Subject: Training console for robot-assisted surgery

Dear design office,

Our simulation centres teach surgeons to work at the master console of a surgical robot. We need the console alone, with no robot behind it. A seated trainee looks into a stereo viewer, rests both forearms, works two force-feedback hand controls and uses seven foot switches. An instructor follows on a 23-inch screen (VESA 100) beside the console. We expect to take 30 a year.

It is wheeled between rooms and parked in bays 1.2 m wide and 1.0 m deep, not counting the instructor's screen. It should weigh no more than 120 kg. On the move, the foot controls must clear the floor by 40 mm. The eyepieces must suit seated eyes from 1.08 to 1.23 m above the floor, adjusted by power from the seat.

Each hand needs a working room of 140 x 100 x 60 mm. Anywhere in it, the trainee should feel up to 1.5 N for a moment and 0.75 N lasting, in any direction. People will tug at a hand control with 60 N, and lean 400 N on the armrests as they get up.

The console must not tip when the top of the viewer is pushed level with a fifth of the console's own weight, wherever the screen stands. Both trainee and instructor need to reach a stop button that takes the power off the hand controls and stops any height adjustment. Supply is one 230 V socket, 450 W in use. The rooms are indoors. Surfaces are wiped with disinfectant, and a spilled cup must not reach the electrics.

We assume you have the usual suppliers of a small equipment builder: castings, machining, mouldings, printing, sheet and tube work, upholstery, coating and electronics assembly.

Kind regards,
Head of simulation training

## Design

## What the seated trainee and the bay ask for

Eyes, forearms and hands keep the same places relative to each other, whatever the trainee's height. So the viewer, armrests and hand controls should rise together, by at least 150 mm. The hard loads are 400 N on the armrests, 60 N at a hand control, and a fifth of the weight at the viewer's top.

| Choice | Taken | Alternative | Why it loses |
|---|---|---|---|
| Height | one column lifts head, armrests and hand controls | lift the viewer alone | the eyes would move 150 mm against the hands |
| Hand controls | hang from the head | stand under the hands | an arm is 187 mm tall, and takes that from the knees |
| Drive | rope drums, about 9:1 | motor straight on the axis | 0.19 N m lasting needs nearly eight times a 26 mm motor's 0.025 N m |
| Elbow motor | in the turret | at the elbow | 130 g at 133 mm loads the shoulder with 0.17 N m of the motor's 0.21 N m |
| Balance | steel in the toes | legs about 55 mm further back | they would stick out behind the cabinet as a trip edge |

## One column for eyes, elbows and hands

I buy a 24 V column rated 2,000 N and 400 N m, with 200 mm of travel and a self-locking screw. It lifts about 33 kg plus the trainee's 400 N, some 720 N. The trainee leans 0.55 m ahead of it (220 N m). The 27 kg that rise with it add at most 106 N m, even if all of them sat 0.4 m out, and the screen adds 46 N m. That makes 372 N m.

This moment enters a 5 mm floor plate on two 50 mm square tubes, 150 mm apart. The front tube, with 3 mm walls, sees 2,900 N x 0.81 m / 4 / 7.8 cm³ = 75 MPa.

The armrest loop is 25 x 35 x 2 tube. An upper rail props it 245 mm behind the load, so 400 N on one side gives 400 x 245 / 2,100 mm³ = 47 MPa.

## Staying upright inside a 36 mm window

With the lift up, the viewer's top is at 1.37 m. To bear a fifth of the weight there, the centre of mass must lie 273 mm inside the wheels' contacts, front and rear. With the castors trailing inward, those contacts are 582 mm apart. That leaves a window of 36 mm, and I estimate that the centre of mass wanders over 27 mm as the screen moves.

An 8.5 kg steel block in each toe puts it there. Without the two blocks it would lie 50 to 57 mm further back, and the console would fail a push from the front. Stops in the bought monitor arm keep the screen beside the console.

## Arms light enough to feel tissue

Each arm has a turret, a shoulder and an elbow under power, with two links of 133 mm. The three wrist axes turn freely and are read by potentiometers. The elbow's motor sits in the turret and drives through a drum on the shoulder axis and a rope inside the link. So the shoulder and elbow motors each work against a lever of 133 mm only. The turret works against the full reach of 253 mm.

Balance springs leave each of those two motors at most 0.08 N m to hold.

| Axis | Needed, peak / lasting (N m) | Given, peak / lasting (N m) |
|---|---|---|
| Turret, 9.7:1 | 0.38 / 0.19 | 0.50 / 0.23 |
| Shoulder, 8.9:1 | 0.28 / 0.18 | 0.50 / 0.21 |
| Elbow, 8.9:1 | 0.28 / 0.18 | 0.44 / 0.21 |

The transfer rope is tightened to 78 N on pulleys of 10 mm radius. It stays taut to about 0.8 N m, against 0.58 N m from motor and spring together.

A 60 N tug sideways at full reach puts 60 x 253 / 25.5 = 595 N on a shoulder bearing from the lever alone. I estimate 670 N in all, against 910 N rated at rest.

## Making thirty a year

No steel mould pays back at this volume. Large covers are vacuum formed, so their fixing blocks are bonded in. Small, intricate bodies are sintered, and most of their bearing seats are milled afterwards.

| Pieces | Material | Process |
|---|---|---|
| Chassis, toe blocks | mild steel S235 | laser cut, bent, sawn, welded, coated |
| Cabinet panels, bulkheads, pedal tray | aluminium 5052-H32 | laser cut, bent |
| Armrest frame | mild steel S235 | tube bent, welded, coated |
| Neck, head beam | aluminium 6061-T6 | laser cut, sawn; neck welded |
| End covers, head shells, pods, hood | ABS | vacuum formed, trimmed |
| Arm bodies, light box, badge | PA12 | sintered, fits milled |
| Arm pads, forehead pad | foam | self-skinning, moulded |
| Wrist and transfer shafts | alloy steel 42CrMo4, stainless steel 303 | turned |
| Turret and elbow shafts, roll housing | aluminium 6061-T6 | turned |

I buy the castors, foot switches, computer, 24 V supply, stereo display, lenses, motors, bearings, monitor and monitor arm.

## Eleven leads through a moving column

Power, USB, video, earth and switch leads lie side by side in an energy chain behind the column. They take 45 mm of its 48 mm, then rise through a channel in the column. Turret and wrist leads pass through hollow shafts. The monitor's leads have a loop at each pivot.

The stop button stands on the right armrest, face up behind the pad. It drops a relay that takes the 24 V off both arms and opens the lift controller's stop input.

## Building and opening it

The welded chassis takes the pedal tray, castors, column and electrics. Then come the cabinet panels, the armrest frame and the neck. Both arms are built on the bench and hung from the head beam with the covers. The head is bolted to the neck, and the lid and monitor arm follow.

For service, the rear panel comes off with four screws, and its leads are long enough to stand it aside. With the pod and the head shell beside it off, an arm's base covers come off sideways and bare its boards. One screw and one plug free a whole wrist.

## Check against the brief

The changes named below aren't in the model that follows yet, and its release waits for all of them.

| Target | Verdict |
|---|---|
| Bay 1.2 x 1.0 m | met: 1.01 x 0.85 m with the castor levers turned outward |
| 120 kg | met on estimate: I set out for 90 kg and the pieces add up to about 103 kg; to be weighed with the longer legs and heavier toe blocks |
| Foot controls clear by 40 mm | met: over 50 mm with the tray latched up |
| Eyes 1.08 to 1.23 m | met: 1.05 to 1.25 m |
| Room 140 x 100 x 60 mm | met at the wrist by the joint ranges; hands meeting in the middle to be tested |
| 1.5 N / 0.75 N | met by calculation: 2.0 N / 0.9 N at the worst place; rope friction to be tested |
| 60 N tug | to be tested |
| 400 N on the armrests | column met by calculation with both arms on the pads: 372 of 400 N m; getting up on one arm, and the armrest frame behind the upper rail's foot, are to be tested |
| Push of a fifth of the weight | to be tested: about 204 N against 202 N |
| Stop button | missed in part: it cuts the arms and the lift, but with the screen drawn in, a corner of the screen hangs about 65 mm above the button and gets in the way of a hand; the monitor arm's lower stop must hold the screen high enough for a free stroke, to be tested |
| VESA 100 screen | met |
| 230 V, 450 W | met in steady use, about 360 W before supply losses; missed for seconds if all motors stall or the lift draws its full 5 A, and near 600 W if both happen; a 200 W computer instead of 300 W, and arms held to their lasting force while the lift runs, must bring that to 360 - 100 + 120 = 380 W before supply losses; the draw at the socket is to be measured |
| Spills | missed until the three ways in below are closed; then to be tested |

Weak spots that I don't accept:
- The push margin is thin, so the monitor arm's stops must never be opened. They must be pinned, and longer legs must set the front castors further forward under heavier toe blocks, worked out to fit the bay and 120 kg.
- The roof sheds a spill down the rear, past the fan's grille and the mains inlet, and a 2 mm gap round the moving column stays open. A gutter along the roof's rear edge must lead the spill out past the rear panel, and a wiper must seal the gap.
- A cup spilled on the shelf drains through its cut-out behind the column, just above the open outlet for the armrest's leads. The cut-out must be sealed to the column.

Weak spots that I accept:
- With the screen fitted the console is about 1.35 m wide, so the monitor arm comes off for a narrow door.
- The nylon links are soft: I estimate 0.8 mm of give at the wrist for each newton.
- The eyepieces are fixed 62 mm apart.

design.py (build123d, millimetres) builds the pieces and their assembly, and ends with product, the parts list, where each made piece names the folder of its shop programs. Its other words: bodies: what moves as one, the first standing still; joins: how the copies of a body hold; joints: a tree, each at 0 in the pose drawn; after: joints that move first; holds_by: the pair that keeps a setting, or hand, or load; stops: copies that meet at the end of a range; couples: gears, screws, belts and cables; springs: their two ends; cables: drawn only; order: each copy with the way it comes from, and how far; show: about six seconds of the product at work; carries: the load of its use; yearly: how many are made in a year; spec: the ratings, loads, sizes and flows of such a product; drives: what moves each axis; tools: tool points with their payload; tolerances: datums, sizes and fits that matter, by piece. Part 1 of 6:

FILE: design.py
"""Robotic surgery simulator console: a wheeled base with pedals, a lifting column, an armrest frame
a stereo viewer and two hanging haptic arms with rope drives."""
import functools
import math

from build123d import *


ADD, CUT, KEEP = Mode.ADD, Mode.SUBTRACT, Mode.INTERSECT
SIDES = (-1, 1)  # left, right
XY, YZ, ZX = Plane.XY, Plane.YZ, Plane.ZX  # sketch planes; their normals are +z, +x and +y
XZ = Plane.XZ  # its normal is -y
UP, DOWN, LEFT, RIGHT, FRONT, REAR = (0, 0, 1), (0, 0, -1), (-1, 0, 0), (1, 0, 0), (0, -1, 0), (0, 1, 0)
CLEAR = {2.2: 2.5, 2.5: 2.9, 2.9: 3.2, 3: 3.4, 4: 4.5, 5: 5.5, 6: 6.6, 8: 9, 12: 13}  # clearance holes
PILOT = {2.2: 1.7, 2.9: 2.3}  # pilot holes of tapping screws
INSERT_D, INSERT_L = 5, 8  # M4 heat-set insert
CLINCH_D, STUD_D, STUD_L, STANDOFF_D = 5.4, 4, 10, 4.2  # holes of self-clinching M4 nuts and studs, and M3 standoffs


def sin(degrees):
    return math.sin(math.radians(degrees))


def cos(degrees):
    return math.cos(math.radians(degrees))


def tan(degrees):
    return math.tan(math.radians(degrees))


def polar(radius, angle):
    return radius * cos(angle), radius * sin(angle)


def grid(us, vs):
    return [(u, v) for u in us for v in vs]


# ---------------------------------------------------------------- sizes: base
LEG_X, LEG_HALF, LEG_R = 405, 90, 45
LEG_FRONT, LEG_KNEE, LEG_REAR = -538, -186, 186
LEG_LOW, TOE_TOP, LEG_TOP = 110, 151, 211
LEG_SLOTS = [(s * 58, -208, 14, 2.5) for s in SIDES]  # from the knee, down the slope
SKIRT_T, LEG_TOP_T, SOLE_T = 1.5, 2.5, 3
SOLE_WINDOW, SOLE_WINDOWS = (124, 76), (0, -160)  # through these the cross tubes are welded on
CASTOR_Y, CASTOR_PAD, CASTOR_PAD_T = (-472, 170), (124, 24), 12
TOE_BLOCK, TOE_NOSE = (160, 170, 40), 36  # it reaches so far ahead of the castor's stem
WHEEL_D, WHEEL_W, WHEEL_GAP, TRAIL = 100, 25, 32, 30
CASTOR_TURN = {(-1, 0): 260, (1, 0): 190, (-1, 1): 162, (1, 1): 90}  # the way each castor trails
BEAM, BEAM_T, REAR_BEAM_T, BEAM_HALF, BEAM_Y = 50, 3, 2, 480, (-75, 75)  # cross tubes
FLOOR_T, FLOOR_HALF, FLOOR_Y = 5, 312, (-98, 178)
FLOOR_LIP = (282, -136)  # closes the cabinet over the tray
BEAM_LOW = LEG_LOW + SOLE_T
FLOOR_LOW = BEAM_LOW + BEAM
FLOOR_TOP = FLOOR_LOW + FLOOR_T

# ---------------------------------------------------------------- sizes: cabinet
CAB_HALF, CAB_REAR, CAB_LEAN, PANEL_T, FLANGE = 322, 186, 11, 2, 26
RIDGE_HALF, GABLE_DROP, CREASE, ROOF_DEPTH, EAVE = 96, 19, 315, 290, 8
ROOF = Plane((0, -102, 578), RIGHT, (0, sin(CAB_LEAN), cos(CAB_LEAN)))  # y runs back along the ridge
GABLE = Plane(ROOF.origin, RIGHT, -ROOF.y_dir)  # the front panel's face
APRON = (-146, 169)  # y and z of the front panel's lower edge
BULKHEAD_X = CAB_HALF - PANEL_T
FOOT_X, FOOT_Y = 336, (-90, 20, 130)  # the bulkheads' screws
FRONT_SCREWS, ROOF_SCREWS, SCREW_INSET = (-75, -180, -285), (50, 240), 17
REAR_SCREWS = grid((-304, 304), (245, 445))
END_X, END_TIP, END_LEAN, END_BEVEL, COVER_T = 323, 452, 2.5, 30, 3
END_RIM = [(-142, 212), (182, 212), (182, 494), (-102, 549), (-155, 271)]
POST, POST_HOLE, POST_Z, POST_Y = 22, 14, 400, (-55, 95)  # posts of the end covers
BADGE_HALF, BADGE_T, BADGE_DROP, BADGE_DEPTH, COLLAR_DEPTH, COLLAR_T = 92, 17, 46, 149, 235, 10
BADGE_SCREWS, COLLAR_SCREWS = grid((-72, 72), (30, 125)), grid((-60, 60), (200,))

# ---------------------------------------------------------------- sizes: pedal tray
TRAY_HALF, TRAY_T, TRAY_SLOPE, CHEEK_W = 286, 3, 10, 22
TRAY_LIP, RISER_Y, RISER, TRAY_BACK, TRAY_TOP = (-446, 6), -205, 42, -106, 140
TREADS = [Plane((0, RISER_Y, TRAY_LIP[1] + (RISER_Y - TRAY_LIP[0]) * tan(TRAY_SLOPE) + rise), RIGHT, (0, -sin(TRAY_SLOPE), cos(TRAY_SLOPE))) for rise in (0, RISER)]
CHEEK_NOSE, CHEEK_KNEE, CHEEK_TAIL = (-448, 17), (-359, 139), (-130, 158)
PEDAL_W, PEDAL_L, PEDAL_H, PEDAL_SWING, PEDAL_SCREWS = 86, 90, 25, 5, (-24, 24)
PEDAL_X, PEDAL_Y = (-175, 88, 205), (-58, 48)  # across; along the lower and the upper tread
PADDLE = (-300, 95)  # y and z on the left cheek
HINGE_X, HINGE_W, HINGE_LEAF, HINGE_T, HINGE_Z, HINGE_DROP, HINGE_PITCH = 165, 60, 24, 3, 136, 16, 30
HINGE_BAR_T, SKID_X, SKID_Y, SKID_W = 6, (-265, 0, 265), (-425, -385), 30
HINGE_Y = BEAM_Y[0] - BEAM / 2 - HINGE_T
TRAY_LIFT, TRAY_PARKED, HEEL_GAP = 15.8, 15.5, 0.5
LATCH, LATCH_D, LATCH_STROKE, LATCH_FLANGE_T = (-362, 95), 10, 9, 5  # y and z of the two spring bolts that park the tray
LATCH_ROWS, LATCH_PITCH, LATCH_THREAD, LATCH_PLATE_T = (40, 70), 32, 10, 8  # their screws, from the middle of a leg; the plates that they catch
LATCH_HOLES = grid([s * x for s in SIDES for x in LATCH_ROWS], [LATCH[0] + s * LATCH_PITCH / 2 for s in SIDES])  # on both sides, so that sole and toe block suit either leg
LATCH_FACE = TRAY_HALF + TRAY_T + LATCH_PLATE_T

# ---------------------------------------------------------------- sizes: column and armrest frame
COLUMN, SLEEVE, COLUMN_LOW, SLEEVE_TOP, COLUMN_TOP = 94, 110, 285, 530, 900
LIFT = (-85, 115)  # at its lowest, the armrest frame leaves room for fingers over the cabinet
COLUMN_BOLTS = grid((-33, 33), (-33, 33))
CABLE_WAY, CABLE_Y = (-24, 24, 19, 43, 5), 31  # the cable channel in the back of the column
CHAIN_W, CHAIN_H, CHAIN_R, CHAIN_Y, CHAIN_BAND, CHAIN_LINK = 56, 18, 38, 116, 4, 8  # the energy chain behind the column
CHAIN_BEND, CHAIN_ENDS, CHAIN_TONGUE, CHAIN_POST_T = 416, (350, 360), 20, 3  # heights of its bend, its moving and its fixed end
CHAIN_FACES = [CHAIN_Y + s * CHAIN_R + CHAIN_H / 2 for s in SIDES]  # y of the faces that its ends are screwed to
CHAIN_SCREWS = [grid((-18, 18), (z - CHAIN_TONGUE / 2,)) for z in CHAIN_ENDS]
CHAIN_POST_SCREWS = grid((-18, 18), (CHAIN_FACES[1] - 20,))
FRAME = Pos(0, 0, 747) * Rot(-1, 0, 0)  # the frame rises a little toward the trainee
RAIL_W, RAIL_H, RAIL_T, RAIL_R = 25, 35, 2, 55
RAIL_X, RAIL_FRONT, LOOP_REAR, UPPER_REAR = 440, -526, 62, 145
UPPER_RISE, UPPER_FOOT, UPPER_SLOPE = 88, -305, 60
SHELF_T, SHELF_FRONT, BRACKET_T, BRACKET_Y, SHIM_T = 1.5, -6, 6, (-32, 92), 1
BRACKET_X = COLUMN / 2 + SHIM_T
BRACKET_BOLTS = grid((-18, 30), (10, 62))
PAD_PLAN = [(72, -553, 12), (418, -584, 20), (448, -498, 30), (392, -450, 50), (72, -506, 12)]
PAD_TOP, PAD_LOW, PAD_STEP, PAD_NOTCH, PAD_EDGE = 49, 1, 19, (215, 245), 5
PAD_PLATE_T, PAD_SCREWS = 3, [(130, RAIL_FRONT), (340, RAIL_FRONT)]

# ---------------------------------------------------------------- sizes: head
NECK_HALF, NECK_Y, NECK_T, NECK_FOOT_T, NECK_FLANGE_T = 60, (-110, 50), 4, 8, 10
DECK_LOW, DECK_T = 1017, 6  # the head's beam
DECK_TOP = DECK_LOW + DECK_T
DECK_BOLTS = grid((-76, 76), (-115, -35, 40))
HEAD_TILT = 7
HOOD_HALF, HOOD_BEVEL, HOOD_EDGE, HOOD_CROWN = 134, 18, 8, 6
HOOD_BAND, BOND = HOOD_HALF - COVER_T, 0.1
HOOD_SIDE = [(-416, 999), (-120, 945), (-102, 1219), (-415, 1247, 38), (-511, 1099, 14)]
HOOD_REAR = Plane((0, -124, 1221), RIGHT, (0, -cos(HEAD_TILT), sin(HEAD_TILT)))
HOOD_LOW = Plane((0, -435, 1019), RIGHT, HOOD_REAR.y_dir)
HOOD_WINDOW = (-365, -190, 950, 1120, 40)  # hidden by the shells
FACE_LEAN, EYE_HALF, LENS_D, LENS_T = 33, 31, 38, 4
FACE = Plane((0, -489, 1133), RIGHT, (0, -cos(FACE_LEAN), sin(FACE_LEAN)))  # the hood's front; y runs up it
SCOOP_R, SCOOP_DEPTH, SCOOP_EDGE, BROW = 185, 29, 7, 104
SHELL_X, SHELL_BEVEL_X, SHELL_OUT = 135, 186, 208
SHELL_RIM = [(-373, 975), (80, 900), (84, 1165, 14), (-392, 1221, 52), (-480, 1088, 44)]
SHELL_LOW = Plane((0, -404, 1011), RIGHT, (0, sin(HEAD_TILT), cos(HEAD_TILT)))
SHELL_NOTCH = [(-22, 950), (-22, 1045, 8), (-326, 1045, 8), (-326, 990)]  # clears the beam and the arm's leads
POD_X = SHELL_OUT + 1
POD_PLAN = [(POD_X, -340), (394, -298, 96), (394, -145, 100), (POD_X, 26)]
POD_PEAK, POD_SLOPE = (-330, 1139), 3
POD_PLACES = {s: Pos(s * POD_X, *POD_PEAK) * Rot(-POD_SLOPE, s * POD_SLOPE, 0) for s in SIDES}
POD_TOP = Plane(POD_PLACES[1])
POD_LOW = Plane((0, -324, 972), RIGHT, SHELL_LOW.z_dir)
POD_BEVEL, POD_BORDER, POD_CORNER = (10, 22), (26, 0.8), 24
POD_CORNER_AT = Plane((POD_X + POD_CORNER - 2, -335, POD_LOW.origin.Z + POD_CORNER - 1), POD_TOP.x_dir, -POD_TOP.y_dir)  # the middle of the rounded corner
LUG = 20  # blocks bonded into the covers

# ---------------------------------------------------------------- sizes: monitor and its arm
MAST = (0, 128)
SCREEN_W, SCREEN_H, SCREEN_T, VESA = 518, 316, 22, 100
SCREEN = Pos(613, -490, 1010) * Rot(0, 0, -28) * Rot(-6, 0, 0)
BOOM_ELBOW, BOOM_END, BOOM_H, BOOM_W = (285, 128), (578, 14), 32, 38
KNUCKLE_Z, LIFT_PIN, PAN_BACK = 1130, (62, 1152), 62
REAR_CLIPS, FORE_CLIPS, LIFTER_CLIPS = (85, 205), (70, 160), (80, 190)  # for its leads

# ---------------------------------------------------------------- sizes: electrics, all
COMPUTER, COMPUTER_SIZE = (-175, -15), (190, 190, 190)
COMPUTER_SCREWS = grid((COMPUTER[0] - 70, COMPUTER[0] + 70), (-30, 30))
SUPPLY, SUPPLY_SIZE, LIFT_BOX, LIFT_BOX_SIZE = (180, 138), (200, 64, 40), (200, 0), (130, 64, 40)
SUPPLY_SCREWS = grid((SUPPLY[0] - SUPPLY_SIZE[0] / 2 - 8, SUPPLY[0] + SUPPLY_SIZE[0] / 2 + 8), (SUPPLY[1],))
LIFT_BOX_SCREWS = grid((LIFT_BOX[0] - LIFT_BOX_SIZE[0] / 2 - 8, LIFT_BOX[0] + LIFT_BOX_SIZE[0] / 2 + 8), (LIFT_BOX[1],))
EARTH_POINT, BEAM_EARTH, FRONT_EARTH, ROOF_EARTH, TRAY_EARTH, BULKHEAD_EARTH = (300, 18), (-110, -10), (40, -24), (70, 175), (PEDAL_X[0], 20), (150, 420)
EARTH_BAR, EARTH_BAR_SIZE, CASE_EAR_T = (140, 72), (90, 24, 12), 4
TERMINALS, TERMINALS_SIZE, CORD_GRIPS, CORD_GRIP_H = (252, 70), (60, 44, 36), grid((-15, 15), (-10, 10)), 10
MAINS_SCREWS = [(x + s * (size[0] / 2 + 8), y) for (x, y), size in ((EARTH_BAR, EARTH_BAR_SIZE), (TERMINALS, TERMINALS_SIZE)) for s in SIDES]
FUSES, FUSES_SIZE, RELAY, RELAY_SIZE = (160, -66), (70, 40, 30), (262, -66), (50, 40, 45)
STOP_SCREWS = [(x + s * (size[0] / 2 + 8), y) for (x, y), size in ((FUSES, FUSES_SIZE), (RELAY, RELAY_SIZE)) for s in SIDES]
SWITCH_AT, SWITCH_PLATE_T, STOP_D, STOP_STROKE, KEYPAD_SCREWS = (385, -400), 3, 22, 4, grid((0,), (-30, 30))  # in FRAME: the stop button stands inside the right rail, the lift's keypad inside the left one
RAIL_ENTRY, RAIL_EXIT, RAIL_WAY_D, COLUMN_OUTLET = 21, -335, 10, (798, 812)  # x and y where their leads enter and leave the rail; z of the column's outlet
FLOOR_WAY, FLOOR_WAY_D, PEDAL_WAY_D, ARM_WAY_D = (88, -20), 30, 14, 22  # holes with grommets
FAN, PANEL_EARTH, PEDAL_BOARD = (-170, 425), (170, 420), (20, 415)  # x and z on the rear panel; y and z on the right bulkhead
FAN_SCREWS = grid((FAN[0] - 52.5, FAN[0] + 52.5), (FAN[1] - 52.5, FAN[1] + 52.5))
PORT, PORT_TAB = (274, 300), (240, 235, 365)  # x and z of the mains inlet on the right bulkhead's flange, and of the service panel on the left one's; the flange is wider there
INLET_SIZE, INLET_FACE, INLET_SCREWS = (28, 48, 42), (50, 56), grid((-20, 20), (0,))
SERVICE_SIZE, SERVICE_FACE, SERVICE_SCREWS = (26, 70, 30), (34, 92), grid((0,), (-41, 41))
BOARD_W, BOARD_H, BOARD_T, BOARD_HOLE = 80, 50, 1.6, 3.2
BOARD_HOLES = grid((-36, 36), (-21, 21))
DRIVER_PLUGS = {"power": (34, 1), "ribbon": (4, -18), "A": (19, 19), "B": (-1, 19), "C": (-21, 19)}
CONTROL_PLUGS = {"usb": (-34, 0), "driver": (4, -18), "inputs": (12, 19), "dock": (-6, 19)}
PEDAL_PLUGS = [(9 * k - 27, 19) for k in range(7)]
PEDAL_BOARD_SCREWS = [(PEDAL_BOARD[0] + u, PEDAL_BOARD[1] + v) for u, v in BOARD_HOLES]

# ---------------------------------------------------------------- sizes: haptic arm
# An arm is drawn about the middle of its ball: x toward the hand, y along the shoulder axis, z up.
ARM_X, ARM_Y, ARM_Z, TOE_IN = 217, -225, 889, 55
ARMS = [Pos(s * ARM_X, ARM_Y, ARM_Z) * Rot(0, 0, -90 - s * TOE_IN) for s in SIDES]
LINK, SHOULDER, FOLD, PITCH = 133, 15, 126, 145
RANGES = {"turret": (-55, 55), "shoulder": (-15, 85), "elbow": (-10, 90), "roll": (-145, 145), "pitch": (-140, 0), "twist": (-150, 150)}
OVERRUN = 2  # a driven axis meets its stop this far past its range
BALL_R, BALL_T, COLLAR_R, COLLAR_TOP, SLOT_HALF, SLOT_TOP = 58.5, 2, 51, 37, 31.5, 25
PLUG, PLUG_LOW, SHELL_PINS, SHELL_SCREWS, EAR_T = (38, 18), 49, [(-42, 32), (42, 32)], [(-38, 41), (38, 41)], 3
BASE_TOP = DECK_LOW - ARM_Z
BASE_ROWS = [(38, -54, 54, 54), (50, -70, 61, 62), (66, -90, 67, 70), (86, -107, 70, 76), (106, -117, 72, 79), (BASE_TOP - 0.5, -122, 72, 80)]  # z, rear, front, half width
DOCK, DOCK_R = (80, 0, 90), 26  # the hollow round the stylus's dock
# The inside of the arm
NOSE_TIP, DOCK_MOUTH, CATCH_D, CATCH_L, KEEPER_D, KEEPER_L = -25, -16, 10, 12, 5, 8  # along the parked stylus; the dock's magnet and the steel pin that it holds
ARM_BOLTS, ARM_LEADS, BASE_COVER_SCREWS = grid((-72, 36), (-42, 42)), (-78, 0), grid((-58, 10), (-63, 63))
BOARD_AT, BOARD_Y, BASE_DECK, BASE_WALL = (-18, 95), 28, 64, (20.5, 24)
MOTOR_D, MOTOR_L, ENCODER_D, ENCODER_L, MOTOR_PCD, MOTOR_WALL, MOTOR_SHAFT = 26, 44, 22, 12, 17, 3, 3
CAPSTAN_D, CAPSTAN_L, CAPSTAN_PITCH, ROPE_D, ROPE_LEVEL = 7, 6.5, 0.5, 0.45, 6.5  # ROPE_LEVEL: from the motor's face
TURRET_DRUM_R, DRUM_R, DRUM_W, DRUM_LIP, ROPE_GAP = 36, 33, 6, 0.8, 1.5
MOTOR_FACE, BASE_MOTOR_Z, MOTOR_ANGLE = 29, 61, 59
MOTOR_X, MOTOR_Z = polar(DRUM_R + ROPE_GAP + CAPSTAN_D / 2, MOTOR_ANGLE)
BASE_MOTOR_X = -(TURRET_DRUM_R + ROPE_GAP + CAPSTAN_D / 2)
DRUM_Y, TURRET_DRUM_Z, DISC_LOW = MOTOR_FACE + ROPE_LEVEL, BASE_MOTOR_Z - ROPE_LEVEL, 47.5
DISC_TOP = TURRET_DRUM_Z + DRUM_W / 2
B6802, B6801, B698, B686, B684 = (15, 24, 5, 17.9), (12, 21, 5, 14.9), (8, 19, 6, 11.5), (6, 13, 5, 8.2), (4, 9, 4, 5.6)  # bore, outside, width, inner ring
# A hand may tug at the wrist with 60 N. Sideways and at full reach, that puts 670 N on a 698 of the shoulder, which is rated 910 N at rest, and 730 N on a 6801 of the elbow, rated 1040 N.
TURRET_BEARINGS, FRAME_BEARINGS, HUB_BEARINGS, ELBOW_BEARINGS = (BASE_DECK, 91), (-3, 22), (-36.5, -11), (-27.5, -16.5)
TURRET_SHIM, CLIP_SHIM, CLIP_PLAY = 1, 0.5, 0.05  # a shim under each E-clip bears on the inner ring alone; it is picked at assembly to leave this play
TURRET_SCREWS = [polar(13.5, a) for a in (60, 180, 300)]
SPINE, MOTOR_WALL_LOW, SPINE_WAY = 3, 23, [(0, 36), (0, 22), (36, 7)]  # SPINE_WAY: x and z of the wrist's lead
HUB_BOSS_R, SHOULDER_STOP = 12.5, (21, 30)  # the radii between which the link's lug meets the spine
BRACE, BRACE_Y, CRANK_ROOM = [(10, -7), (32, 24), (26, 28), (5, 28), (5, DISC_LOW), (-6, DISC_LOW), (-6, 22, 10), (-12, 3)], 24, 31  # x and z, and inner face; the elbow's crank swings in a recess of this diameter
# Two balance springs hang outside the drums, from pins straight above the shoulder axis; each pulls on a crank that lies along the link it lifts.
ANCHOR, SPRING_Y, SPRING_D = (0, 46), 44, 8
SHOULDER_CRANK, SHOULDER_SPRING = 13, (1, 24, 37)  # the crank's radius; the spring's wire, coils and free length
ELBOW_CRANK, ELBOW_SPRING = 10, (0.8, 17, 29.5)
HOOK_D, HOOK_L, HOOK_NECK, HOOK_END = 4, 16, 2.4, 2.1  # grooved pin DIN 1469 C: its neck, and how far that lies from its end
HOOK_HOLE = SPRING_Y + HOOK_END - HOOK_L - 0.5  # y of the floor of its hole
SEAT_PLAY, SPLIT_PLAY = 0.05, 0.36
RING_GRIP, RING_SLIDE = 0.005, -0.01  # a shaft is k6 where a bearing is pressed on at the bench, and g6 where it slides in later
LINK_Y, LINK_SPLIT, LINK_WALL, HUB_R, ELBOW_R, PULLEY_R = (-30.5, -10.5), -19.5, 2.6, 19, 15, 10
LINK_EYE, LINK_INLAY, INLAY_T = (91, 36, 9), [(46, -13, 2), (120, -9.8, 9.5), (120, 9.8, 9.5), (46, 13, 2)], 1.2
LINK_SCREWS, SPIGOT_D, SPIGOT_L, LINK_LEAD, ELBOW_LEAD_AT = [(41, 0), (115.5, 0)], 7.4, 3.5, (24, 6), 145  # a spigot stands round each screw
SOCKET_D, SOCKET_L = SPIGOT_D + 0.2, SPIGOT_L + 0.4  # of the spigots
ROPE_WAY, KEYED_FROM = 11.4, 71  # half the width of the transfer rope's way; the link's walls come in to it beyond the travel of the rope's spring
KNUCKLE_FROM, LEAD_WAY = 100, (121.5, 7)  # from here on the link is solid, but for the rope's way and the lead's, which ends at this x and lies above this z
LINK_KEYS = [(0, 12, 17), (81, ROPE_WAY, 14.9), (98, ROPE_WAY, 14.4), (115, ROPE_WAY, 13.9)]  # x, inner and outer z of the keys in each edge of the link's seam
KEY_L, KEY_H, KEY_CORNER, KEY_GRIP, NOTCH_FROM, NOTCH_DEPTH = 10, 4, 1.2, 0.04, 7, 4.4  # a key is longer than its notch by the grip
ELBOW_LUG, ELBOW_LUG_HALF, ELBOW_LUG_AT, ELBOW_LUG_END = (9.5, 13.5), 22, (-90, 90), -6  # radii, half angle, places and y of the two lugs that stop the elbow
ELBOW_END, ELBOW_BORE, ELBOW_NOTCH = 4, 5, (5, -2.2, 2.2)  # the notch's height over the axis, from, to
TRANSFER_ROPE_D, ROPE_STOP_D, ROPE_STOP_DEPTH = 0.9, 2.4, 3
TURNBUCKLE, ROPE_SPRING, LINK_WINDOW = (34, 50, 3), (30, 52, 6), (28, 48, 8)  # from, to, and diameter or width
SMALL_INSERT_D, SMALL_INSERT_L, SET_SCREW_L, ELBOW_SCREW_L = 4, 4, 6, 8  # M3 heat-set insert; the M3 and the M4 set screws
DRUM_SEAT, DRUM_THREAD, WASHER_T = 35.5, 11, 0.8  # y of the elbow drum's washer, and the depth of the M4 thread under it
FOREARM_HALF, FOREARM_END, ROLL_SEAM = 10, 54.8, 62
FOREARM_ROWS = [(0, ELBOW_R, 1, 5), (22, 13.4, 4, 6), (44, 11.2, 8, 8), (FOREARM_END, 10.2, 9.7, 9.7)]  # x, half height, and the corners toward and away from the link
FOREARM_INLAYS, FOREARM_INLAY, INLAY_SEAT = (34, 24.5), (38, 14), 8.7  # x of the inner and the outer one; length and height; y of their seats
GRIP_PINS, PIN_D, PIN_L = [(50, -6.5), (50, 6.5)], 2, 2  # these locate the grip's halves
JUNCTION, JUNCTION_SIZE, JUNCTION_FLOOR = 14.5, (7.5, 3), -4  # the plug of the wrist's leads in the forearm
FORK_ROWS = [(ROLL_SEAM + 0.3 - LINK, 10, 10, 9.7), (-64, 10.2, 9.6, 8.8), (-54, 11.6, 8.2, 6.5), (-41, 15.5, 7, 5), (-28, 18.2, 7, 4), (-14, 18.6, 8.2, 3.5), (0, 18.6, 9.8, 3.5)]  # x, half width, half height, corner
FORK_GAP, FORK_HALF, FORK_R, FORK_CROTCH, FORK_BEARING, FORK_SCREWS = 9.8, 19.2, 10.8, -30, 10.6, [polar(8.3, a) for a in (-135, 135)]
STOP_PIN_R, STOP_PIN_AT, STOP_PIN_D, STOP_PIN_L, GRIP_SET_X, JACK_SET_X = 7.3, 50, 2.5, 24, 17, 8
GRIP_SEAM, GRIP_R, TAIL_SEAM, TAIL_END, PINCH_X, PINCH_STROKE = 22, 9.4, 82, 131, 58, 1
# Along the roll and the twist joint, levels count from the seam into the housing.
ROLL_SOCKET, ROLL_HUB, ROLL_FLAT, ROLL_BEARINGS, ROLL_BORE, ROLL_WIRE_BORE = 15, 10, 3.8, (0.5, 18.5), (3.2, 16.5), 2
ROLL_D, ROLL_RING, ROLL_TAIL_D, ROLL_WEB, ROLL_POT, ROLL_END, ROLL_SCREW_SEAT = 20, 7, 15, 26.5, 33, 36.5, 11.2
ROLL_STOP_H, ROLL_LUG, ROLL_TOOTH, ROLL_LUG_HALF, ROLL_SKIRT = 2.8, (5.3, 8.2), (6.8, 8.3), 17, 17.2  # the radii of the shaft's lug and of the housing's tooth; the bore of the fork that covers both
TWIST_SOCKET, SMALL_HUB, SMALL_FLAT, TWIST_BEARINGS, TWIST_POT, TWIST_NOTCH = 9, 5.6, 2.2, (4, 15), 21.5, 0.7
NOSE_PIN_D, NOSE_PIN_R, GRIP_PIN_R, TWIST_PIN_L, TWIST_ROOM, PIN_PLAY = 4, 5.8, 6.6, 16, 3, 0.05  # two bonded pins stop the twist, in a room that is so deep
POT_D, POT_T, POT_TAB, SPONGE_BORE, SPONGE_T, SPONGE_GAP, WIRE_BORE = 12, 2.2, 3, 7, 3.2, 2.6, 1.8  # a sponge washer (bore, thickness, its gap) presses a potentiometer's case onto its seat
JACK_D, JACK_L, JACK_PIN, JACK_PILOT = 4.6, 11.5, (2.5, 11), (3, 2.2)  # 2.5 mm four-pole phone jack; the diameter and length of its plug's pin and pilot
BORE_PLAY, FLAT_PLAY, BORE_CORNER = 0.06, 0.2, 1.5


# ---------------------------------------------------------------- sketches and features
def outline(points, plane=XY):
    """A polygon; a third number rounds that corner."""
    corners, edges = [], []
    for before, here, after in zip([points[-1], *points], points, [*points[1:], points[0]]):
        p, radius = Vector(*here[:2]), here[2] if len(here) > 2 else 0
        a, b = (Vector(*before[:2]) - p).normalized(), (Vector(*after[:2]) - p).normalized()
        half = a.get_angle(b) / 2
        reach = radius / tan(half)
        corners.append((p + a * reach, p + (a + b).normalized() * (radius / sin(half) - radius), p + b * reach) if radius else (p, None, p))
    for (start, middle, end), following in zip(corners, [*corners[1:], corners[0]]):
        if middle is not None:
            edges.append(Edge.make_three_point_arc(start, middle, end))
        if (end - following[0]).length > 1e-6:
            edges.append(Edge.make_line(end, following[0]))
    return plane.from_local_coords(Face(Wire(edges)))


def both_sides(half):
    """The right half of an outline and its mirror image."""
    return [*half, *((-p[0], *p[1:]) for p in reversed(half) if p[0])]


def oblong(u0, u1, v0, v1, radius=0):
    return [(u0, v0, radius), (u1, v0, radius), (u1, v1, radius), (u0, v1, radius)]


def square(size, radius):
    return oblong(-size / 2, size / 2, -size / 2, size / 2, radius)


def shifted(points, gap, closed=True):
    """The line that runs a gap (or one gap for each stretch) to the left of the points; the corner radii follow."""
    count, moved = len(points), []
    gaps = gap if isinstance(gap, (list, tuple)) else [gap] * count
    ways = [(Vector(*b[:2]) - Vector(*a[:2])).normalized() for a, b in zip(points, [*points[1:], points[0]])]
    for k, point in enumerate(points):
        i, j = (k - 1, k) if closed else (max(k - 1, 0), min(k, count - 2))
        a, b = ways[i], ways[j]
        turn = a.X * b.Y - a.Y * b.X
        move = (b * gaps[i] - a * gaps[j]) / turn if i != j else Vector(-a.Y, a.X) * gaps[i]
        radius = point[2] - math.copysign(1, turn) * min(gaps[i], gaps[j]) if len(point) > 2 and point[2] else 0
        moved.append((point[0] + move.X, point[1] + move.Y, max(radius, 0)))
    return moved


def folded(points, thickness, radius=None):
    """The section of a bent sheet that lies to the left of the points, with one inside radius."""
    radius, line = radius or thickness, [points[0]]
    for a, b, c in zip(points, points[1:], points[2:]):
        turns_left = (b[0] - a[0]) * (c[1] - b[1]) > (b[1] - a[1]) * (c[0] - b[0])
        line.append((*b, radius + thickness * turns_left))
    line.append(points[-1])
    return line + shifted(line, thickness, closed=False)[::-1]


def prism(points, plane, start, end, mode=ADD):
    """An outline extruded between two levels of its plane."""
    extrude(outline(points, plane.offset(start)), end - start, dir=plane.z_dir, mode=mode)


def block(x0, x1, y0, y1, z0, z1, radius=0, mode=ADD):
    prism(oblong(x0, x1, y0, y1, radius), XY, z0, z1, mode)


def bosses(places, plane, diameter, start, end, mode=ADD):
    """Round bosses between two levels of a plane."""
    with BuildSketch(plane.offset(start)) as circles:
        with Locations(*places):
            Circle(diameter / 2)
    extrude(circles.sketch, end - start, dir=plane.z_dir, mode=mode)


def holes(places, plane, diameter, start, end):
    bosses(places, plane, diameter, start, end, CUT)


def slots(rows, plane, start, end):
    """Round-ended slots (u, v, length along u, length along v)."""
    with BuildSketch(plane.offset(start)) as sketch:
        for u, v, wide, high in rows:
            with Locations((u, v)):
                SlotOverall(max(wide, high), min(wide, high), rotation=90 * (high > wide))
    extrude(sketch.sketch, end - start, dir=plane.z_dir, mode=CUT)


def across(points, y0, y1, mode=ADD):
    """An outline in x and z, extruded along y."""
    prism(points, XZ, -y1, -y0, mode)


def pins(places, diameter, y0, y1, mode=ADD):
    """Cylinders along y, placed in x and z."""
    bosses(places, XZ, diameter, -y1, -y0, mode)


def ball(radius, centre=(0, 0, 0), mode=ADD):
    add(Pos(*centre) * Solid.make_sphere(radius), mode=mode)


def turned(profile, axis=Axis.Z, mode=ADD):
    """A profile of (radius, level) revolved about an axis."""
    along = Plane(axis.position, z_dir=axis.direction)
    revolve(outline(profile, Plane(axis.position, along.x_dir, -along.y_dir)), axis, mode=mode)


def lead_in(mouth, outward, diameter):
    """A chamfer of 0.4 round the mouth of a bore."""
    turned([(0, 0), (diameter / 2 + 0.4, 0), (diameter / 2 - 1.4, -1.8), (0, -1.8)], Axis(mouth, outward), CUT)


def sector(inner, outer, first, last, plane, start, end, mode=ADD):
    """Part of a ring, between two angles."""
    face = outline(oblong(inner, outer, start, end), Plane(plane.origin, plane.x_dir * cos(first) + plane.y_dir * sin(first), plane.x_dir * sin(first) - plane.y_dir * cos(first)))
    revolve(face, Axis(plane.origin, plane.z_dir), last - first, mode=mode)


def oval(centre, length, height, plane, start, end, mode=ADD):
    with BuildSketch(plane.offset(start)) as sketch:
        with Locations(centre):
            Ellipse(length / 2, height / 2)
    extrude(sketch.sketch, end - start, dir=plane.z_dir, mode=mode)


def facing(point, way, across=None):
    """The place of a part whose z axis points that way."""
    return Plane(origin=point, x_dir=across, z_dir=way).location


def spot(place, *point):
    """A point of a piece, in the product."""
    return tuple((place * Pos(*point)).position)


def heading(place, *way):
    """A direction of a piece, in the product."""
    return tuple(Vector(spot(place, *way)) - place.position)


def mirrored(part):
    return part.mirror(YZ)


# ---------------------------------------------------------------- base
LEG_PLAN = oblong(-LEG_HALF, LEG_HALF, LEG_FRONT, LEG_REAR, LEG_R)
LEG_BACK = [(LEG_REAR, LEG_TOP), (LEG_KNEE, LEG_TOP), (LEG_FRONT, TOE_TOP)]
TOE = Plane((0, LEG_KNEE, LEG_TOP), RIGHT, (0, TOE_TOP - LEG_TOP, LEG_KNEE - LEG_FRONT))


@functools.cache
def make_right_leg_top():
    """Bent once; the bulkhead is screwed to three clinch nuts in it."""
    with BuildPart() as top:
        prism(folded(LEG_BACK, LEG_TOP_T), YZ, -LEG_HALF, LEG_HALF)
        ends = top.edges().filter_by(lambda e: e.length < LEG_TOP_T + 0.1 and not LEG_FRONT + 5 < e.center().Y < LEG_REAR - 5)
        fillet(ends, LEG_R)
        holes(grid((FOOT_X - LEG_X,), FOOT_Y), XY, CLINCH_D, LEG_TOP - 5, LEG_TOP)
        slots(LEG_SLOTS, TOE, -LEG_TOP_T, 0)
    return top.part


def make_left_leg_top():
    return mirrored(make_right_leg_top())


@functools.cache
def make_right_leg_skirt():
    under_top = shifted([LEG_BACK[0], (*LEG_BACK[1], 2 * LEG_TOP_T), LEG_BACK[2]], LEG_TOP_T, closed=False)
    with BuildPart() as skirt:
        prism(LEG_PLAN, XY, LEG_LOW, LEG_TOP)
        prism(shifted(LEG_PLAN, SKIRT_T), XY, LEG_LOW, LEG_TOP, CUT)
        (y0, z0, _), knee, (y1, z1, _) = under_top
        beyond = (y1 - 5, z1 - 5 * (knee[1] - z1) / (knee[0] - y1))
        prism([(y0 + 5, z0), knee, beyond, (beyond[0], LEG_TOP + 5), (y0 + 5, LEG_TOP + 5)], YZ, -LEG_HALF - 1, LEG_HALF + 1, CUT)
        block(-0.1, 0.1, LEG_REAR - 5, LEG_REAR + 1, LEG_LOW, LEG_TOP, mode=CUT)  # the seam
        for y in BEAM_Y:  # the cross tubes pass the inner side
            block(-LEG_HALF - 1, -LEG_HALF + 5, y - BEAM / 2 - 0.3, y + BEAM / 2 + 0.3, LEG_LOW, FLOOR_LOW + 0.3, mode=CUT)
    return skirt.part


def make_left_leg_skirt():
    return mirrored(make_right_leg_skirt())


@functools.cache
def make_leg_sole():
    with BuildPart() as sole:
        prism(shifted(LEG_PLAN, SKIRT_T + 0.1), XY, LEG_LOW, BEAM_LOW)
        holes(grid((0,), CASTOR_Y), XY, CLEAR[12], LEG_LOW, BEAM_LOW)
        for y in SOLE_WINDOWS:
            block(-SOLE_WINDOW[0] / 2, SOLE_WINDOW[0] / 2, y - SOLE_WINDOW[1] / 2, y + SOLE_WINDOW[1] / 2, LEG_LOW, BEAM_LOW, 20, CUT)
        holes(LATCH_HOLES, XY, CLEAR[5] + 1, LEG_LOW, BEAM_LOW)
    return sole.part


@functools.cache
def make_castor_pad():
    """Carries a rear castor's load across the sole to both sides of the skirt.."""
    wide, deep = CASTOR_PAD
    with BuildPart() as pad:
        block(-wide / 2, wide / 2, -deep / 2, deep / 2, 0, CASTOR_PAD_T, 8)
        holes([(0, 0)], XY, 12, 0, CASTOR_PAD_T)  # M12 for the castor's stem
    return pad.part


@functools.cache
def make_toe_block():
    """Carries a front castor and a spring bolt of the tray, and weighs against the cabinet. Wherever the monitor stands, the centre of mass lies between y = -163 and -136, and so 276 mm
    or more inside castors that trail inward. With the lift up, the hood's top then bears 205 N from the front and 207 N from the back."""
    wide, deep, high = TOE_BLOCK
    with BuildPart() as toe:
        block(-wide / 2, wide / 2, -TOE_NOSE, deep - TOE_NOSE, 0, high)
        holes([(0, 0)], XY, 12, 0, high)  # M12 for the castor's stem
        for x, y in LATCH_HOLES:
            turned([(0, 0), (2.5, 0), (2.5, LATCH_THREAD), (2.1, LATCH_THREAD), (2.1, LATCH_THREAD + 3), (0, LATCH_THREAD + 4.3)], Axis((x, y - CASTOR_Y[0], 0), UP), CUT)  # M5
    return toe.part


HINGE_BOLTS, HINGE_SCREWS = ([(s * HINGE_X + t * HINGE_PITCH / 2, HINGE_Z + way * HINGE_DROP) for s in SIDES for t in SIDES] for way in (1, -1))  # to the cross tube, and to the tray
PLUG_WELDS, PLUG_WELD_D = grid((-HINGE_X, HINGE_X), (HINGE_Z + HINGE_DROP - 4,)), 8


def cross_tube(wall):
    section = oblong(-BEAM / 2, BEAM / 2, 0, BEAM, 2 * wall)
    prism(section, YZ, -BEAM_HALF, BEAM_HALF)
    prism(shifted(section, wall), YZ, -BEAM_HALF, BEAM_HALF, CUT)


def make_rear_cross_tube():
    with BuildPart() as tube:
        cross_tube(REAR_BEAM_T)
    return tube.part


def make_front_cross_tube():
    with BuildPart() as tube:
        cross_tube(BEAM_T)
        holes([(x, z - BEAM_LOW) for x, z in HINGE_BOLTS], XZ, CLEAR[5], BEAM / 2 - BEAM_T, BEAM / 2)
        holes([(x, z - BEAM_LOW) for x, z in PLUG_WELDS], XZ, PLUG_WELD_D, BEAM / 2 - BEAM_T, BEAM / 2)
    return tube.part


def make_hinge_bar():
    """Plug-welded inside the front cross tube, and tapped for the tray's hinges.."""
    half, level = HINGE_X + HINGE_W / 2, HINGE_Z + HINGE_DROP
    with BuildPart() as bar:
        across(oblong(-half, half, level - 12, level + 5, 2), 0, HINGE_BAR_T)
        pins(HINGE_BOLTS, 5, 0, HINGE_BAR_T, CUT)  # M5
    return bar.part


def make_floor_plate():
    with BuildPart() as floor:
        prism(both_sides([(*FLOOR_LIP, 4), (FLOOR_LIP[0], FLOOR_Y[0], 4), (FLOOR_HALF, FLOOR_Y[0], 4), (FLOOR_HALF, FLOOR_Y[1], 4)]), XY, FLOOR_LOW, FLOOR_TOP)
        holes(COLUMN_BOLTS, XY, CLEAR[8], FLOOR_LOW, FLOOR_TOP)
        holes(COMPUTER_SCREWS, XY, CLEAR[4], FLOOR_LOW, FLOOR_TOP)
        holes([*SUPPLY_SCREWS, *LIFT_BOX_SCREWS, *MAINS_SCREWS, *STOP_SCREWS, *CHAIN_POST_SCREWS, EARTH_POINT], XY, 4, FLOOR_LOW, FLOOR_TOP)  # M4
        holes([FLOOR_WAY], XY, FLOOR_WAY_D, FLOOR_LOW, FLOOR_TOP)
        slots([*((x, 142, 10, 50) for x in range(-292, -38, 18)), *((x, -118, 60, 10) for x in range(-225, 226, 75))], XY, FLOOR_LOW, FLOOR_TOP)  # cooling air comes in from below
        for (x, y), (wide, deep) in (((COMPUTER[0], 0), (116, 92)), (SUPPLY, (176, 48)), (LIFT_BOX, (106, 48))):  # it cools the bottoms of these cases too
            block(x - wide / 2, x + wide / 2, y - deep / 2, y + deep / 2, FLOOR_LOW, FLOOR_TOP, 10, CUT)
    return floor.part


def make_chain_post():
    """Holds the fixed end of the energy chain.."""
    face, half = CHAIN_FACES[1], CHAIN_W / 2
    with BuildPart() as post:
        prism(folded([(face - 30, FLOOR_TOP), (face + CHAIN_POST_T, FLOOR_TOP), (face + CHAIN_POST_T, CHAIN_ENDS[1])], CHAIN_POST_T), YZ, -half, half)
        holes(CHAIN_POST_SCREWS, XY, CLEAR[4], FLOOR_TOP, FLOOR_TOP + CHAIN_POST_T)
        pins(CHAIN_SCREWS[1], CLEAR[4], face, face + CHAIN_POST_T, CUT)
    return post.part


# ---------------------------------------------------------------- cabinet
def on_roof(back, up):
    """y and z of a point that lies so far back from the ridge's front end, and so far above the ridge."""
    return tuple(ROOF.from_local_coords((0, back, up)))[1:]


def gable(drop):
    """The roof's line seen from the front, lowered by so much."""
    return [(CAB_HALF, -GABLE_DROP - drop), (RIDGE_HALF, -drop), (-RIDGE_HALF, -drop), (-CAB_HALF, -GABLE_DROP - drop)]


SIDE_SCREWS = [*(on_roof(SCREW_INSET, v) for v in FRONT_SCREWS), *(on_roof(u, -GABLE_DROP - SCREW_INSET) for u in ROOF_SCREWS)]
BEND_ZONE = 2 * PANEL_T + 1


def port_hole(size, gap, side=1):
    """An opening round the inlet or the service panel, in x and z."""
    return oblong(*(middle + s * (across / 2 + gap) for middle, across in zip((side * PORT[0], PORT[1]), size) for s in SIDES), 2)


def bulkhead_plate(size, screws):
    """The right bulkhead: its foot turns out onto the leg."""
    inner, rear, low = BULKHEAD_X - PANEL_T, CAB_REAR - PANEL_T, LEG_TOP + BEND_ZONE
    top = -GABLE_DROP - BEND_ZONE - 1
    with BuildPart() as bulkhead:
        prism([(-144, low), (rear - BEND_ZONE, low), (rear - BEND_ZONE, on_roof(ROOF_DEPTH, top)[1]), (*on_roof(6, top), 3), (*on_roof(6, -CREASE), 20)], YZ, inner, BULKHEAD_X)
        prism(folded([(inner, low + 5), (inner, LEG_TOP), (FOOT_X + 10, LEG_TOP)], PANEL_T), XZ, -FOOT_Y[-1] - 15, -FOOT_Y[0] + 15)
        prism(folded([(BULKHEAD_X, rear - 10), (BULKHEAD_X, rear), (BULKHEAD_X - FLANGE, rear)], PANEL_T), XY, 225, 465)
        edge, *levels = PORT_TAB
        across([(edge, levels[0], 8), (BULKHEAD_X - 10, levels[0]), (BULKHEAD_X - 10, levels[1]), (edge, levels[1], 8)], rear - PANEL_T, rear)
        across(port_hole(size, 0.5), rear - PANEL_T, rear, CUT)
        pins([(PORT[0] + u, PORT[1] + v) for u, v in screws], CLEAR[3], rear - PANEL_T, rear, CUT)
        prism(oblong(-90, 130, 250, 365, 20), YZ, inner, BULKHEAD_X, CUT)
        holes(SIDE_SCREWS, YZ, CLINCH_D, inner, BULKHEAD_X)
        holes([p for p in REAR_SCREWS if p[0] > 0], XZ, CLINCH_D, -rear, PANEL_T - rear)
        holes(grid(POST_Y, (POST_Z,)), YZ, 5.5, inner, BULKHEAD_X)
        holes(grid((FOOT_X,), FOOT_Y), XY, 5.5, LEG_TOP, LEG_TOP + PANEL_T)
    return bulkhead.part


def make_right_bulkhead():
    """Carries the IEC 60320 C14 inlet and the pedal board."""
    plate = bulkhead_plate(INLET_SIZE, INLET_SCREWS)
    with BuildPart() as bulkhead:
        add(plate)
        holes(PEDAL_BOARD_SCREWS, YZ, STANDOFF_D, BULKHEAD_X - PANEL_T, BULKHEAD_X)
        holes([BULKHEAD_EARTH], YZ, STUD_D, BULKHEAD_X - PANEL_T, BULKHEAD_X)
    return bulkhead.part


def make_left_bulkhead():
    """Carries the computer's service panel."""
    return mirrored(bulkhead_plate(SERVICE_SIZE, SERVICE_SCREWS))


def make_front_panel():
    """Leans back above its crease; its side flanges hide under the end covers."""
    flat, crease = CAB_HALF - BEND_ZONE, on_roof(0, -CREASE)
    down = Vector(0, APRON[0] - crease[0], APRON[1] - crease[1]).normalized()
    apron = Plane((0, *crease), RIGHT, -down)
    flanges = folded([(-CAB_HALF, FLANGE), (-CAB_HALF, 0), (CAB_HALF, 0), (CAB_HALF, FLANGE)], PANEL_T)
    with BuildPart() as panel:
        prism(folded([on_roof(0, 0), crease, APRON], PANEL_T), YZ, -flat, flat)
        prism(flanges, ROOF, -CREASE + 6, -GABLE_DROP - FLANGE - 1)
        prism([*gable(0), (-CAB_HALF, 10), (CAB_HALF, 10)], GABLE, -10, 10, CUT)
        for s in SIDES:  # room for the legs
            prism(oblong(*sorted((s * (LEG_X - LEG_HALF - 2), s * 330)), -10, 10), apron, -120, LEG_TOP + 2 - crease[1], CUT)
        holes(SIDE_SCREWS[:3], YZ, CLEAR[4], -CAB_HALF, CAB_HALF)
        holes([FRONT_EARTH], GABLE, STUD_D, -PANEL_T, 0)  # behind the badge
    return panel.part


ROOF_HOLE = [(s * (COLUMN / 2 + 4) - ROOF.origin.Y) / cos(CAB_LEAN) for s in SIDES]


def make_roof_panel():
    """Its eave reaches over the rear panel, so that spills run off outside."""
    low = -GABLE_DROP - FLANGE
    with BuildPart() as roof:
        prism(folded([(CAB_HALF, low), *gable(0), (-CAB_HALF, low)], PANEL_T), GABLE, -ROOF_DEPTH - EAVE, -PANEL_T - 0.5)
        prism(oblong(-COLUMN / 2 - 4, COLUMN / 2 + 4, *ROOF_HOLE, 3), ROOF, -5, 5, CUT)
        holes([*BADGE_SCREWS, *COLLAR_SCREWS], ROOF, CLEAR[2.9], -5, 5)
        holes(SIDE_SCREWS[3:], YZ, CLEAR[4], -CAB_HALF, CAB_HALF)
        holes([ROOF_EARTH], ROOF, STUD_D, -PANEL_T, 0)  # under the collar
    return roof.part

def make_rear_panel():
    """Carries only the fan, and comes off over the mains inlet and the service panel."""
    ridge, low, inner = on_roof(ROOF_DEPTH + EAVE, -PANEL_T)[1] - 0.5, LEG_TOP + 1, BULKHEAD_X - 0.5
    shoulder, y = ridge - GABLE_DROP - FLANGE, (-CAB_REAR, PANEL_T - CAB_REAR)
    with BuildPart() as panel:
        prism(both_sides([(FLOOR_HALF, FLOOR_LOW, 3), (FLOOR_HALF, low), (CAB_HALF, low), (CAB_HALF, shoulder), (inner, shoulder + 5), (inner, ridge - GABLE_DROP / cos(CAB_LEAN), 3), (RIDGE_HALF, ridge)]), XZ, *y)
        holes([*REAR_SCREWS, *FAN_SCREWS], XZ, CLEAR[4], *y)
        holes([PANEL_EARTH], XZ, STUD_D, *y)
        for s, face in zip(SIDES, (SERVICE_FACE, INLET_FACE)):
            prism(port_hole(face, 1.5, s), XZ, *y, CUT)
        slots([(FAN[0], FAN[1] + v, 2 * round(math.sqrt(57**2 - v**2)), 6) for v in range(-50, 51, 10)], XZ, *y)  # grille of a 120 mm fan
    return panel.part


END_FACE = Plane((END_TIP, 0, LEG_TOP), REAR, (cos(END_LEAN), 0, sin(END_LEAN)))


def faceted(planes, inset, mode=ADD):
    """What lies so far behind all of the planes."""
    body = Solid.make_box(2000, 2000, 3000, Plane((-1000, -1000, -1000)))
    for plane in planes:
        body = body.split(plane.offset(-inset), Keep.BOTTOM)
    add(body, mode=mode)


def end_cover_form(inset):
    """The end cover's shape, run on below and beyond its rim: drafted walls, a leaning end and bevels between them."""
    planes = [END_FACE, Plane((END_X - 20, 0, 0), z_dir=LEFT), Plane((END_TIP, 0, LEG_TOP - 15), z_dir=(sin(5), 0, -cos(5)))]
    for a, b, draft in zip(END_RIM[1:], [*END_RIM[2:], END_RIM[0]], (11, 11, 11, 9)):
        out = Vector(0, b[1] - a[1], a[0] - b[0]).normalized()
        wall = Plane((END_X, *a), z_dir=out * cos(draft) + Vector(RIGHT) * sin(draft))
        corner = wall.intersect(END_FACE)
        planes += [wall, Plane(corner.position, z_dir=wall.z_dir + END_FACE.z_dir).offset(-END_BEVEL * 0.6)]
    with BuildPart() as form:
        faceted(planes, 2 * COVER_T)
        offset(amount=2 * COVER_T - inset)
    return form.part


@functools.cache
def make_right_end_cover():
    outside, inside = end_cover_form(0), end_cover_form(COVER_T)
    with BuildPart() as cover:
        add(outside)
        add(inside, mode=CUT)
        block(END_X, END_TIP + 10, -200, 250, LEG_TOP + 0.5, 600, mode=KEEP)
    return cover.part


def make_left_end_cover():
    return mirrored(make_right_end_cover())


POST_L = END_TIP - BULKHEAD_X - (POST_Z - LEG_TOP) * tan(END_LEAN) - COVER_T / cos(END_LEAN)


@functools.cache
def make_cover_post():
    """Bonded into an end cover, and drawn against the bulkhead from inside."""
    lean = POST / 2 * tan(END_LEAN)
    with BuildPart() as post:
        prism([(0, -POST / 2), (POST_L + lean, -POST / 2), (POST_L - lean, POST / 2), (0, POST / 2)], XZ, -POST / 2, POST / 2)
        holes([(0, 0)], YZ, INSERT_D, 0, POST_HOLE)
    return post.part


ON_ROOF = ROOF.location  # the badge and the collar are drawn in the roof's frame


def column_room(gap):
    """Cuts the upright room of the column out of a piece on the roof."""
    half = COLUMN / 2 + gap
    prism(oblong(-half, half, -half, half, 5), Plane(ON_ROOF.inverse()), 400, 700, CUT)


def make_badge():
    """A saddle round the column, with an apron over the front panel."""
    with BuildPart() as badge:
        block(-BADGE_HALF, BADGE_HALF, -14, BADGE_DEPTH, 0, BADGE_T)
        prism([(-BADGE_HALF, -BADGE_DROP, 22), (BADGE_HALF, -BADGE_DROP, 22), (BADGE_HALF, 0), (-BADGE_HALF, 0)], XZ, 0.5, 14)
        front, top = badge.faces().sort_by(Axis.Y)[0], badge.faces().sort_by(Axis.Z)[-1]
        chamfer([*front.edges(), *top.edges().filter_by(Axis.Y)], 7)
        column_room(2)
        block(-COLUMN / 2 - 2, COLUMN / 2 + 2, 100, BADGE_DEPTH, 0, BADGE_T, mode=CUT)
        for s in SIDES:  # hollow underneath
            block(*sorted((s * 54, s * 82)), 40, 115, 0, BADGE_T - 3, 4, CUT)
        block(-62, 62, 4, 44, 0, BADGE_T - 3, 4, CUT)
        holes(BADGE_SCREWS, XY, PILOT[2.9], 0, 11)
    return badge.part


def make_column_collar():
    with BuildPart() as collar:
        block(-BADGE_HALF + 2, BADGE_HALF - 2, BADGE_DEPTH + 0.5, COLLAR_DEPTH, 0, COLLAR_T + 2)
        chamfer(collar.faces().sort_by(Axis.Z)[-1].edges().sort_by(Axis.Y)[1:], 5)
        column_room(2)
        block(-50, 50, 172, COLLAR_DEPTH - 9, 0, COLLAR_T - 1, 4, CUT)
        holes(COLLAR_SCREWS, XY, PILOT[2.9], 0, COLLAR_T - 0.5)
    return collar.part


# ---------------------------------------------------------------- pedal tray
def on_tread(k, along):
    return tuple(TREADS[k].from_local_coords((0, along, 0)))[1:]


TRAY_LINE = [(TRAY_BACK - TRAY_T, TRAY_TOP), (TRAY_BACK - TRAY_T, on_tread(1, 0)[1] + (TRAY_BACK - TRAY_T - RISER_Y) * tan(TRAY_SLOPE)), on_tread(1, 0), on_tread(0, 0), TRAY_LIP]
PEDAL_LEAD = 18  # where a switch's lead goes down through the sheet


def make_pedal_tray():
    """Two treads, a riser and a back, from one sheet."""
    with BuildPart() as tray:
        prism(folded(TRAY_LINE, TRAY_T), YZ, -TRAY_HALF, TRAY_HALF)
        for tread, y in zip(TREADS, PEDAL_Y):
            holes([(x + dx, y) for x in PEDAL_X for dx in PEDAL_SCREWS], tread, CLEAR[4], -TRAY_T, 0)
            holes(grid(PEDAL_X, (y + PEDAL_LEAD,)), tread, PEDAL_WAY_D, -TRAY_T, 0)
        holes([TRAY_EARTH], TREADS[1], STUD_D, -TRAY_T, 0)  # under a pedal
        holes(HINGE_SCREWS, XZ, CLINCH_D, -TRAY_BACK, TRAY_T - TRAY_BACK)
    return tray.part


@functools.cache
def make_tray_skid():
    """Bonded under the lower tread: the tray stands and slides on three.."""
    under = [(y, TRAY_LIP[1] + (y - TRAY_LIP[0]) * tan(TRAY_SLOPE) - TRAY_T / cos(TRAY_SLOPE)) for y in SKID_Y]
    with BuildPart() as skid:
        prism([(SKID_Y[0], 0, 5), (SKID_Y[1], 0, 8), *under[::-1]], YZ, -SKID_W / 2, SKID_W / 2)
    return skid.part


def cheek(paddle):
    """The right cheek: a plate with a rim turned out along its top and its nose."""
    x0, x1 = TRAY_HALF, TRAY_HALF + TRAY_T
    edge = shifted([CHEEK_TAIL, CHEEK_KNEE, CHEEK_NOSE], 2 * TRAY_T + 1, closed=False)
    heel = (TRAY_BACK, TRAY_LINE[1][1] - 45)
    with BuildPart() as part:
        prism([*edge, (TRAY_LIP[0] + 6, 2), (TRAY_LIP[0] + 30, 2), (*on_tread(0, 0)[:1], on_tread(0, 0)[1] - 8), (*heel, 8), (TRAY_BACK, CHEEK_TAIL[1] - 22)], YZ, x0, x1)
        for a, b in ((CHEEK_TAIL, CHEEK_KNEE), (CHEEK_KNEE, CHEEK_NOSE)):
            way = Vector(0, b[0] - a[0], b[1] - a[1])
            section = Plane((0, *a), RIGHT, way)
            prism(folded([(x0 + CHEEK_W, 0), (x0, 0), (x0, -12)], TRAY_T), section, 4, way.length - 4)
        if paddle:
            holes([(PADDLE[0], PADDLE[1] + dz) for dz in PEDAL_SCREWS], YZ, CLEAR[4], x0, x1)
            holes([(PADDLE[0] + PEDAL_LEAD, PADDLE[1])], YZ, PEDAL_WAY_D, x0, x1)
    return part.part


def make_right_cheek():
    return cheek(paddle=False)


def make_left_cheek():
    return mirrored(cheek(paddle=True))


@functools.cache
def make_latch_plate():
    """Welded onto the outside of a cheek. In its slot the bolt is loose, so that the tray follows the floor."""
    arm = Vector(LATCH[0] - HINGE_Y, LATCH[1] - HINGE_Z)
    chord = arm.rotate(Axis.Z, TRAY_PARKED) - arm
    face, hole = Plane((0, *LATCH), (0, chord.X, chord.Y), RIGHT), LATCH_D + 2
    with BuildPart() as plate:
        prism(oblong(-17, chord.length + 12, -13, 13, 11), face, 0, LATCH_PLATE_T)
        slots([(0, 0, hole + 10, hole)], face, 0, LATCH_PLATE_T)
        holes([(chord.length, 0)], face, hole, 0, LATCH_PLATE_T)
    return plate.part


# ---------------------------------------------------------------- armrest frame, drawn in FRAME
def rail(corners, start_way):
    """Rectangular tube along a line through the corners, bent at one radius."""
    with BuildLine() as path:
        FilletPolyline(*corners, radius=RAIL_R)
    section = oblong(-RAIL_W / 2, RAIL_W / 2, -RAIL_H / 2, RAIL_H / 2, 2 * RAIL_T)
    plane = Plane(corners[0], start_way, Vector(corners[1]) - Vector(corners[0]))
    sweep(outline(section, plane), path.wire())
    sweep(outline(shifted(section, RAIL_T), plane), path.wire(), mode=CUT)


LOOP_LINE = [(x, y, RAIL_H / 2) for x, y in both_sides([(0.2, LOOP_REAR), (RAIL_X, LOOP_REAR), (RAIL_X, RAIL_FRONT)])]
PAD_HOLES, PAD_ACCESS = [(s * x, y) for s in SIDES for x, y in PAD_SCREWS], 9
UPPER_KNEE = UPPER_FOOT + (UPPER_RISE - RAIL_H / 2) / tan(UPPER_SLOPE)
UPPER_STUB = 14
UPPER_VENTS = grid((-70, 70), (UPPER_REAR,))
UPPER_LINE = both_sides([(RAIL_X, UPPER_FOOT - UPPER_STUB * cos(UPPER_SLOPE), RAIL_H - UPPER_STUB * sin(UPPER_SLOPE)),
                         (RAIL_X, UPPER_KNEE, UPPER_RISE + RAIL_H / 2), (RAIL_X, UPPER_REAR, UPPER_RISE + RAIL_H / 2)])


def make_armrest_loop():
    """Its ends are welded together behind the column."""
    with BuildPart() as loop:
        rail(LOOP_LINE, REAR)
        holes(PAD_HOLES, XY, CLEAR[4], RAIL_H - RAIL_T, RAIL_H)
        holes(PAD_HOLES, XY, PAD_ACCESS, 0, RAIL_T)  # the screws' heads go in through these
        for s in SIDES:  # the leads of the keypad and the stop button run inside the rail
            holes([(s * RAIL_ENTRY, LOOP_REAR)], XY, RAIL_WAY_D, RAIL_H - RAIL_T, RAIL_H)
            holes([(RAIL_EXIT, RAIL_H / 2)], YZ, RAIL_WAY_D, *sorted(s * (RAIL_X - RAIL_W / 2 + depth) for depth in (0, RAIL_T)))
    return loop.part


def make_upper_rail():
    with BuildPart() as upper:
        rail(UPPER_LINE, RIGHT)
        split(bisect_by=XY.offset(RAIL_H))
        holes(UPPER_VENTS, XY, CLEAR[5], UPPER_RISE, UPPER_RISE + RAIL_H)
    return upper.part


@functools.cache
def make_switch_plate():
    """Welded under a side rail, behind the arm pad: there the trainee and the instructor see the stop button and strike it from above, and neither leans on it.."""
    with BuildPart() as plate:
        prism([(-26, -42, 14), (RAIL_X - SWITCH_AT[0], -42, 2), (RAIL_X - SWITCH_AT[0], 42, 2), (-26, 42, 14)], XY, -SWITCH_PLATE_T, 0)
        holes([(0, 0)], XY, STOP_D + 0.3, -SWITCH_PLATE_T, 0)  # IEC 60947-5-1, 22 mm
        holes(KEYPAD_SCREWS, XY, 4, -SWITCH_PLATE_T, 0)  # M4
    return plate.part


def make_shelf():
    half, rear, gap = RAIL_X + RAIL_W / 2 - 5, UPPER_REAR + RAIL_W / 2 - 5, BRACKET_X
    with BuildPart() as shelf:
        prism(both_sides([(gap, gap + 3, 2), (gap, SHELF_FRONT, 2), (half, SHELF_FRONT, 3), (half, rear, RAIL_R + RAIL_W / 2 - 5)]), XY, UPPER_RISE - SHELF_T, UPPER_RISE)
    return shelf.part
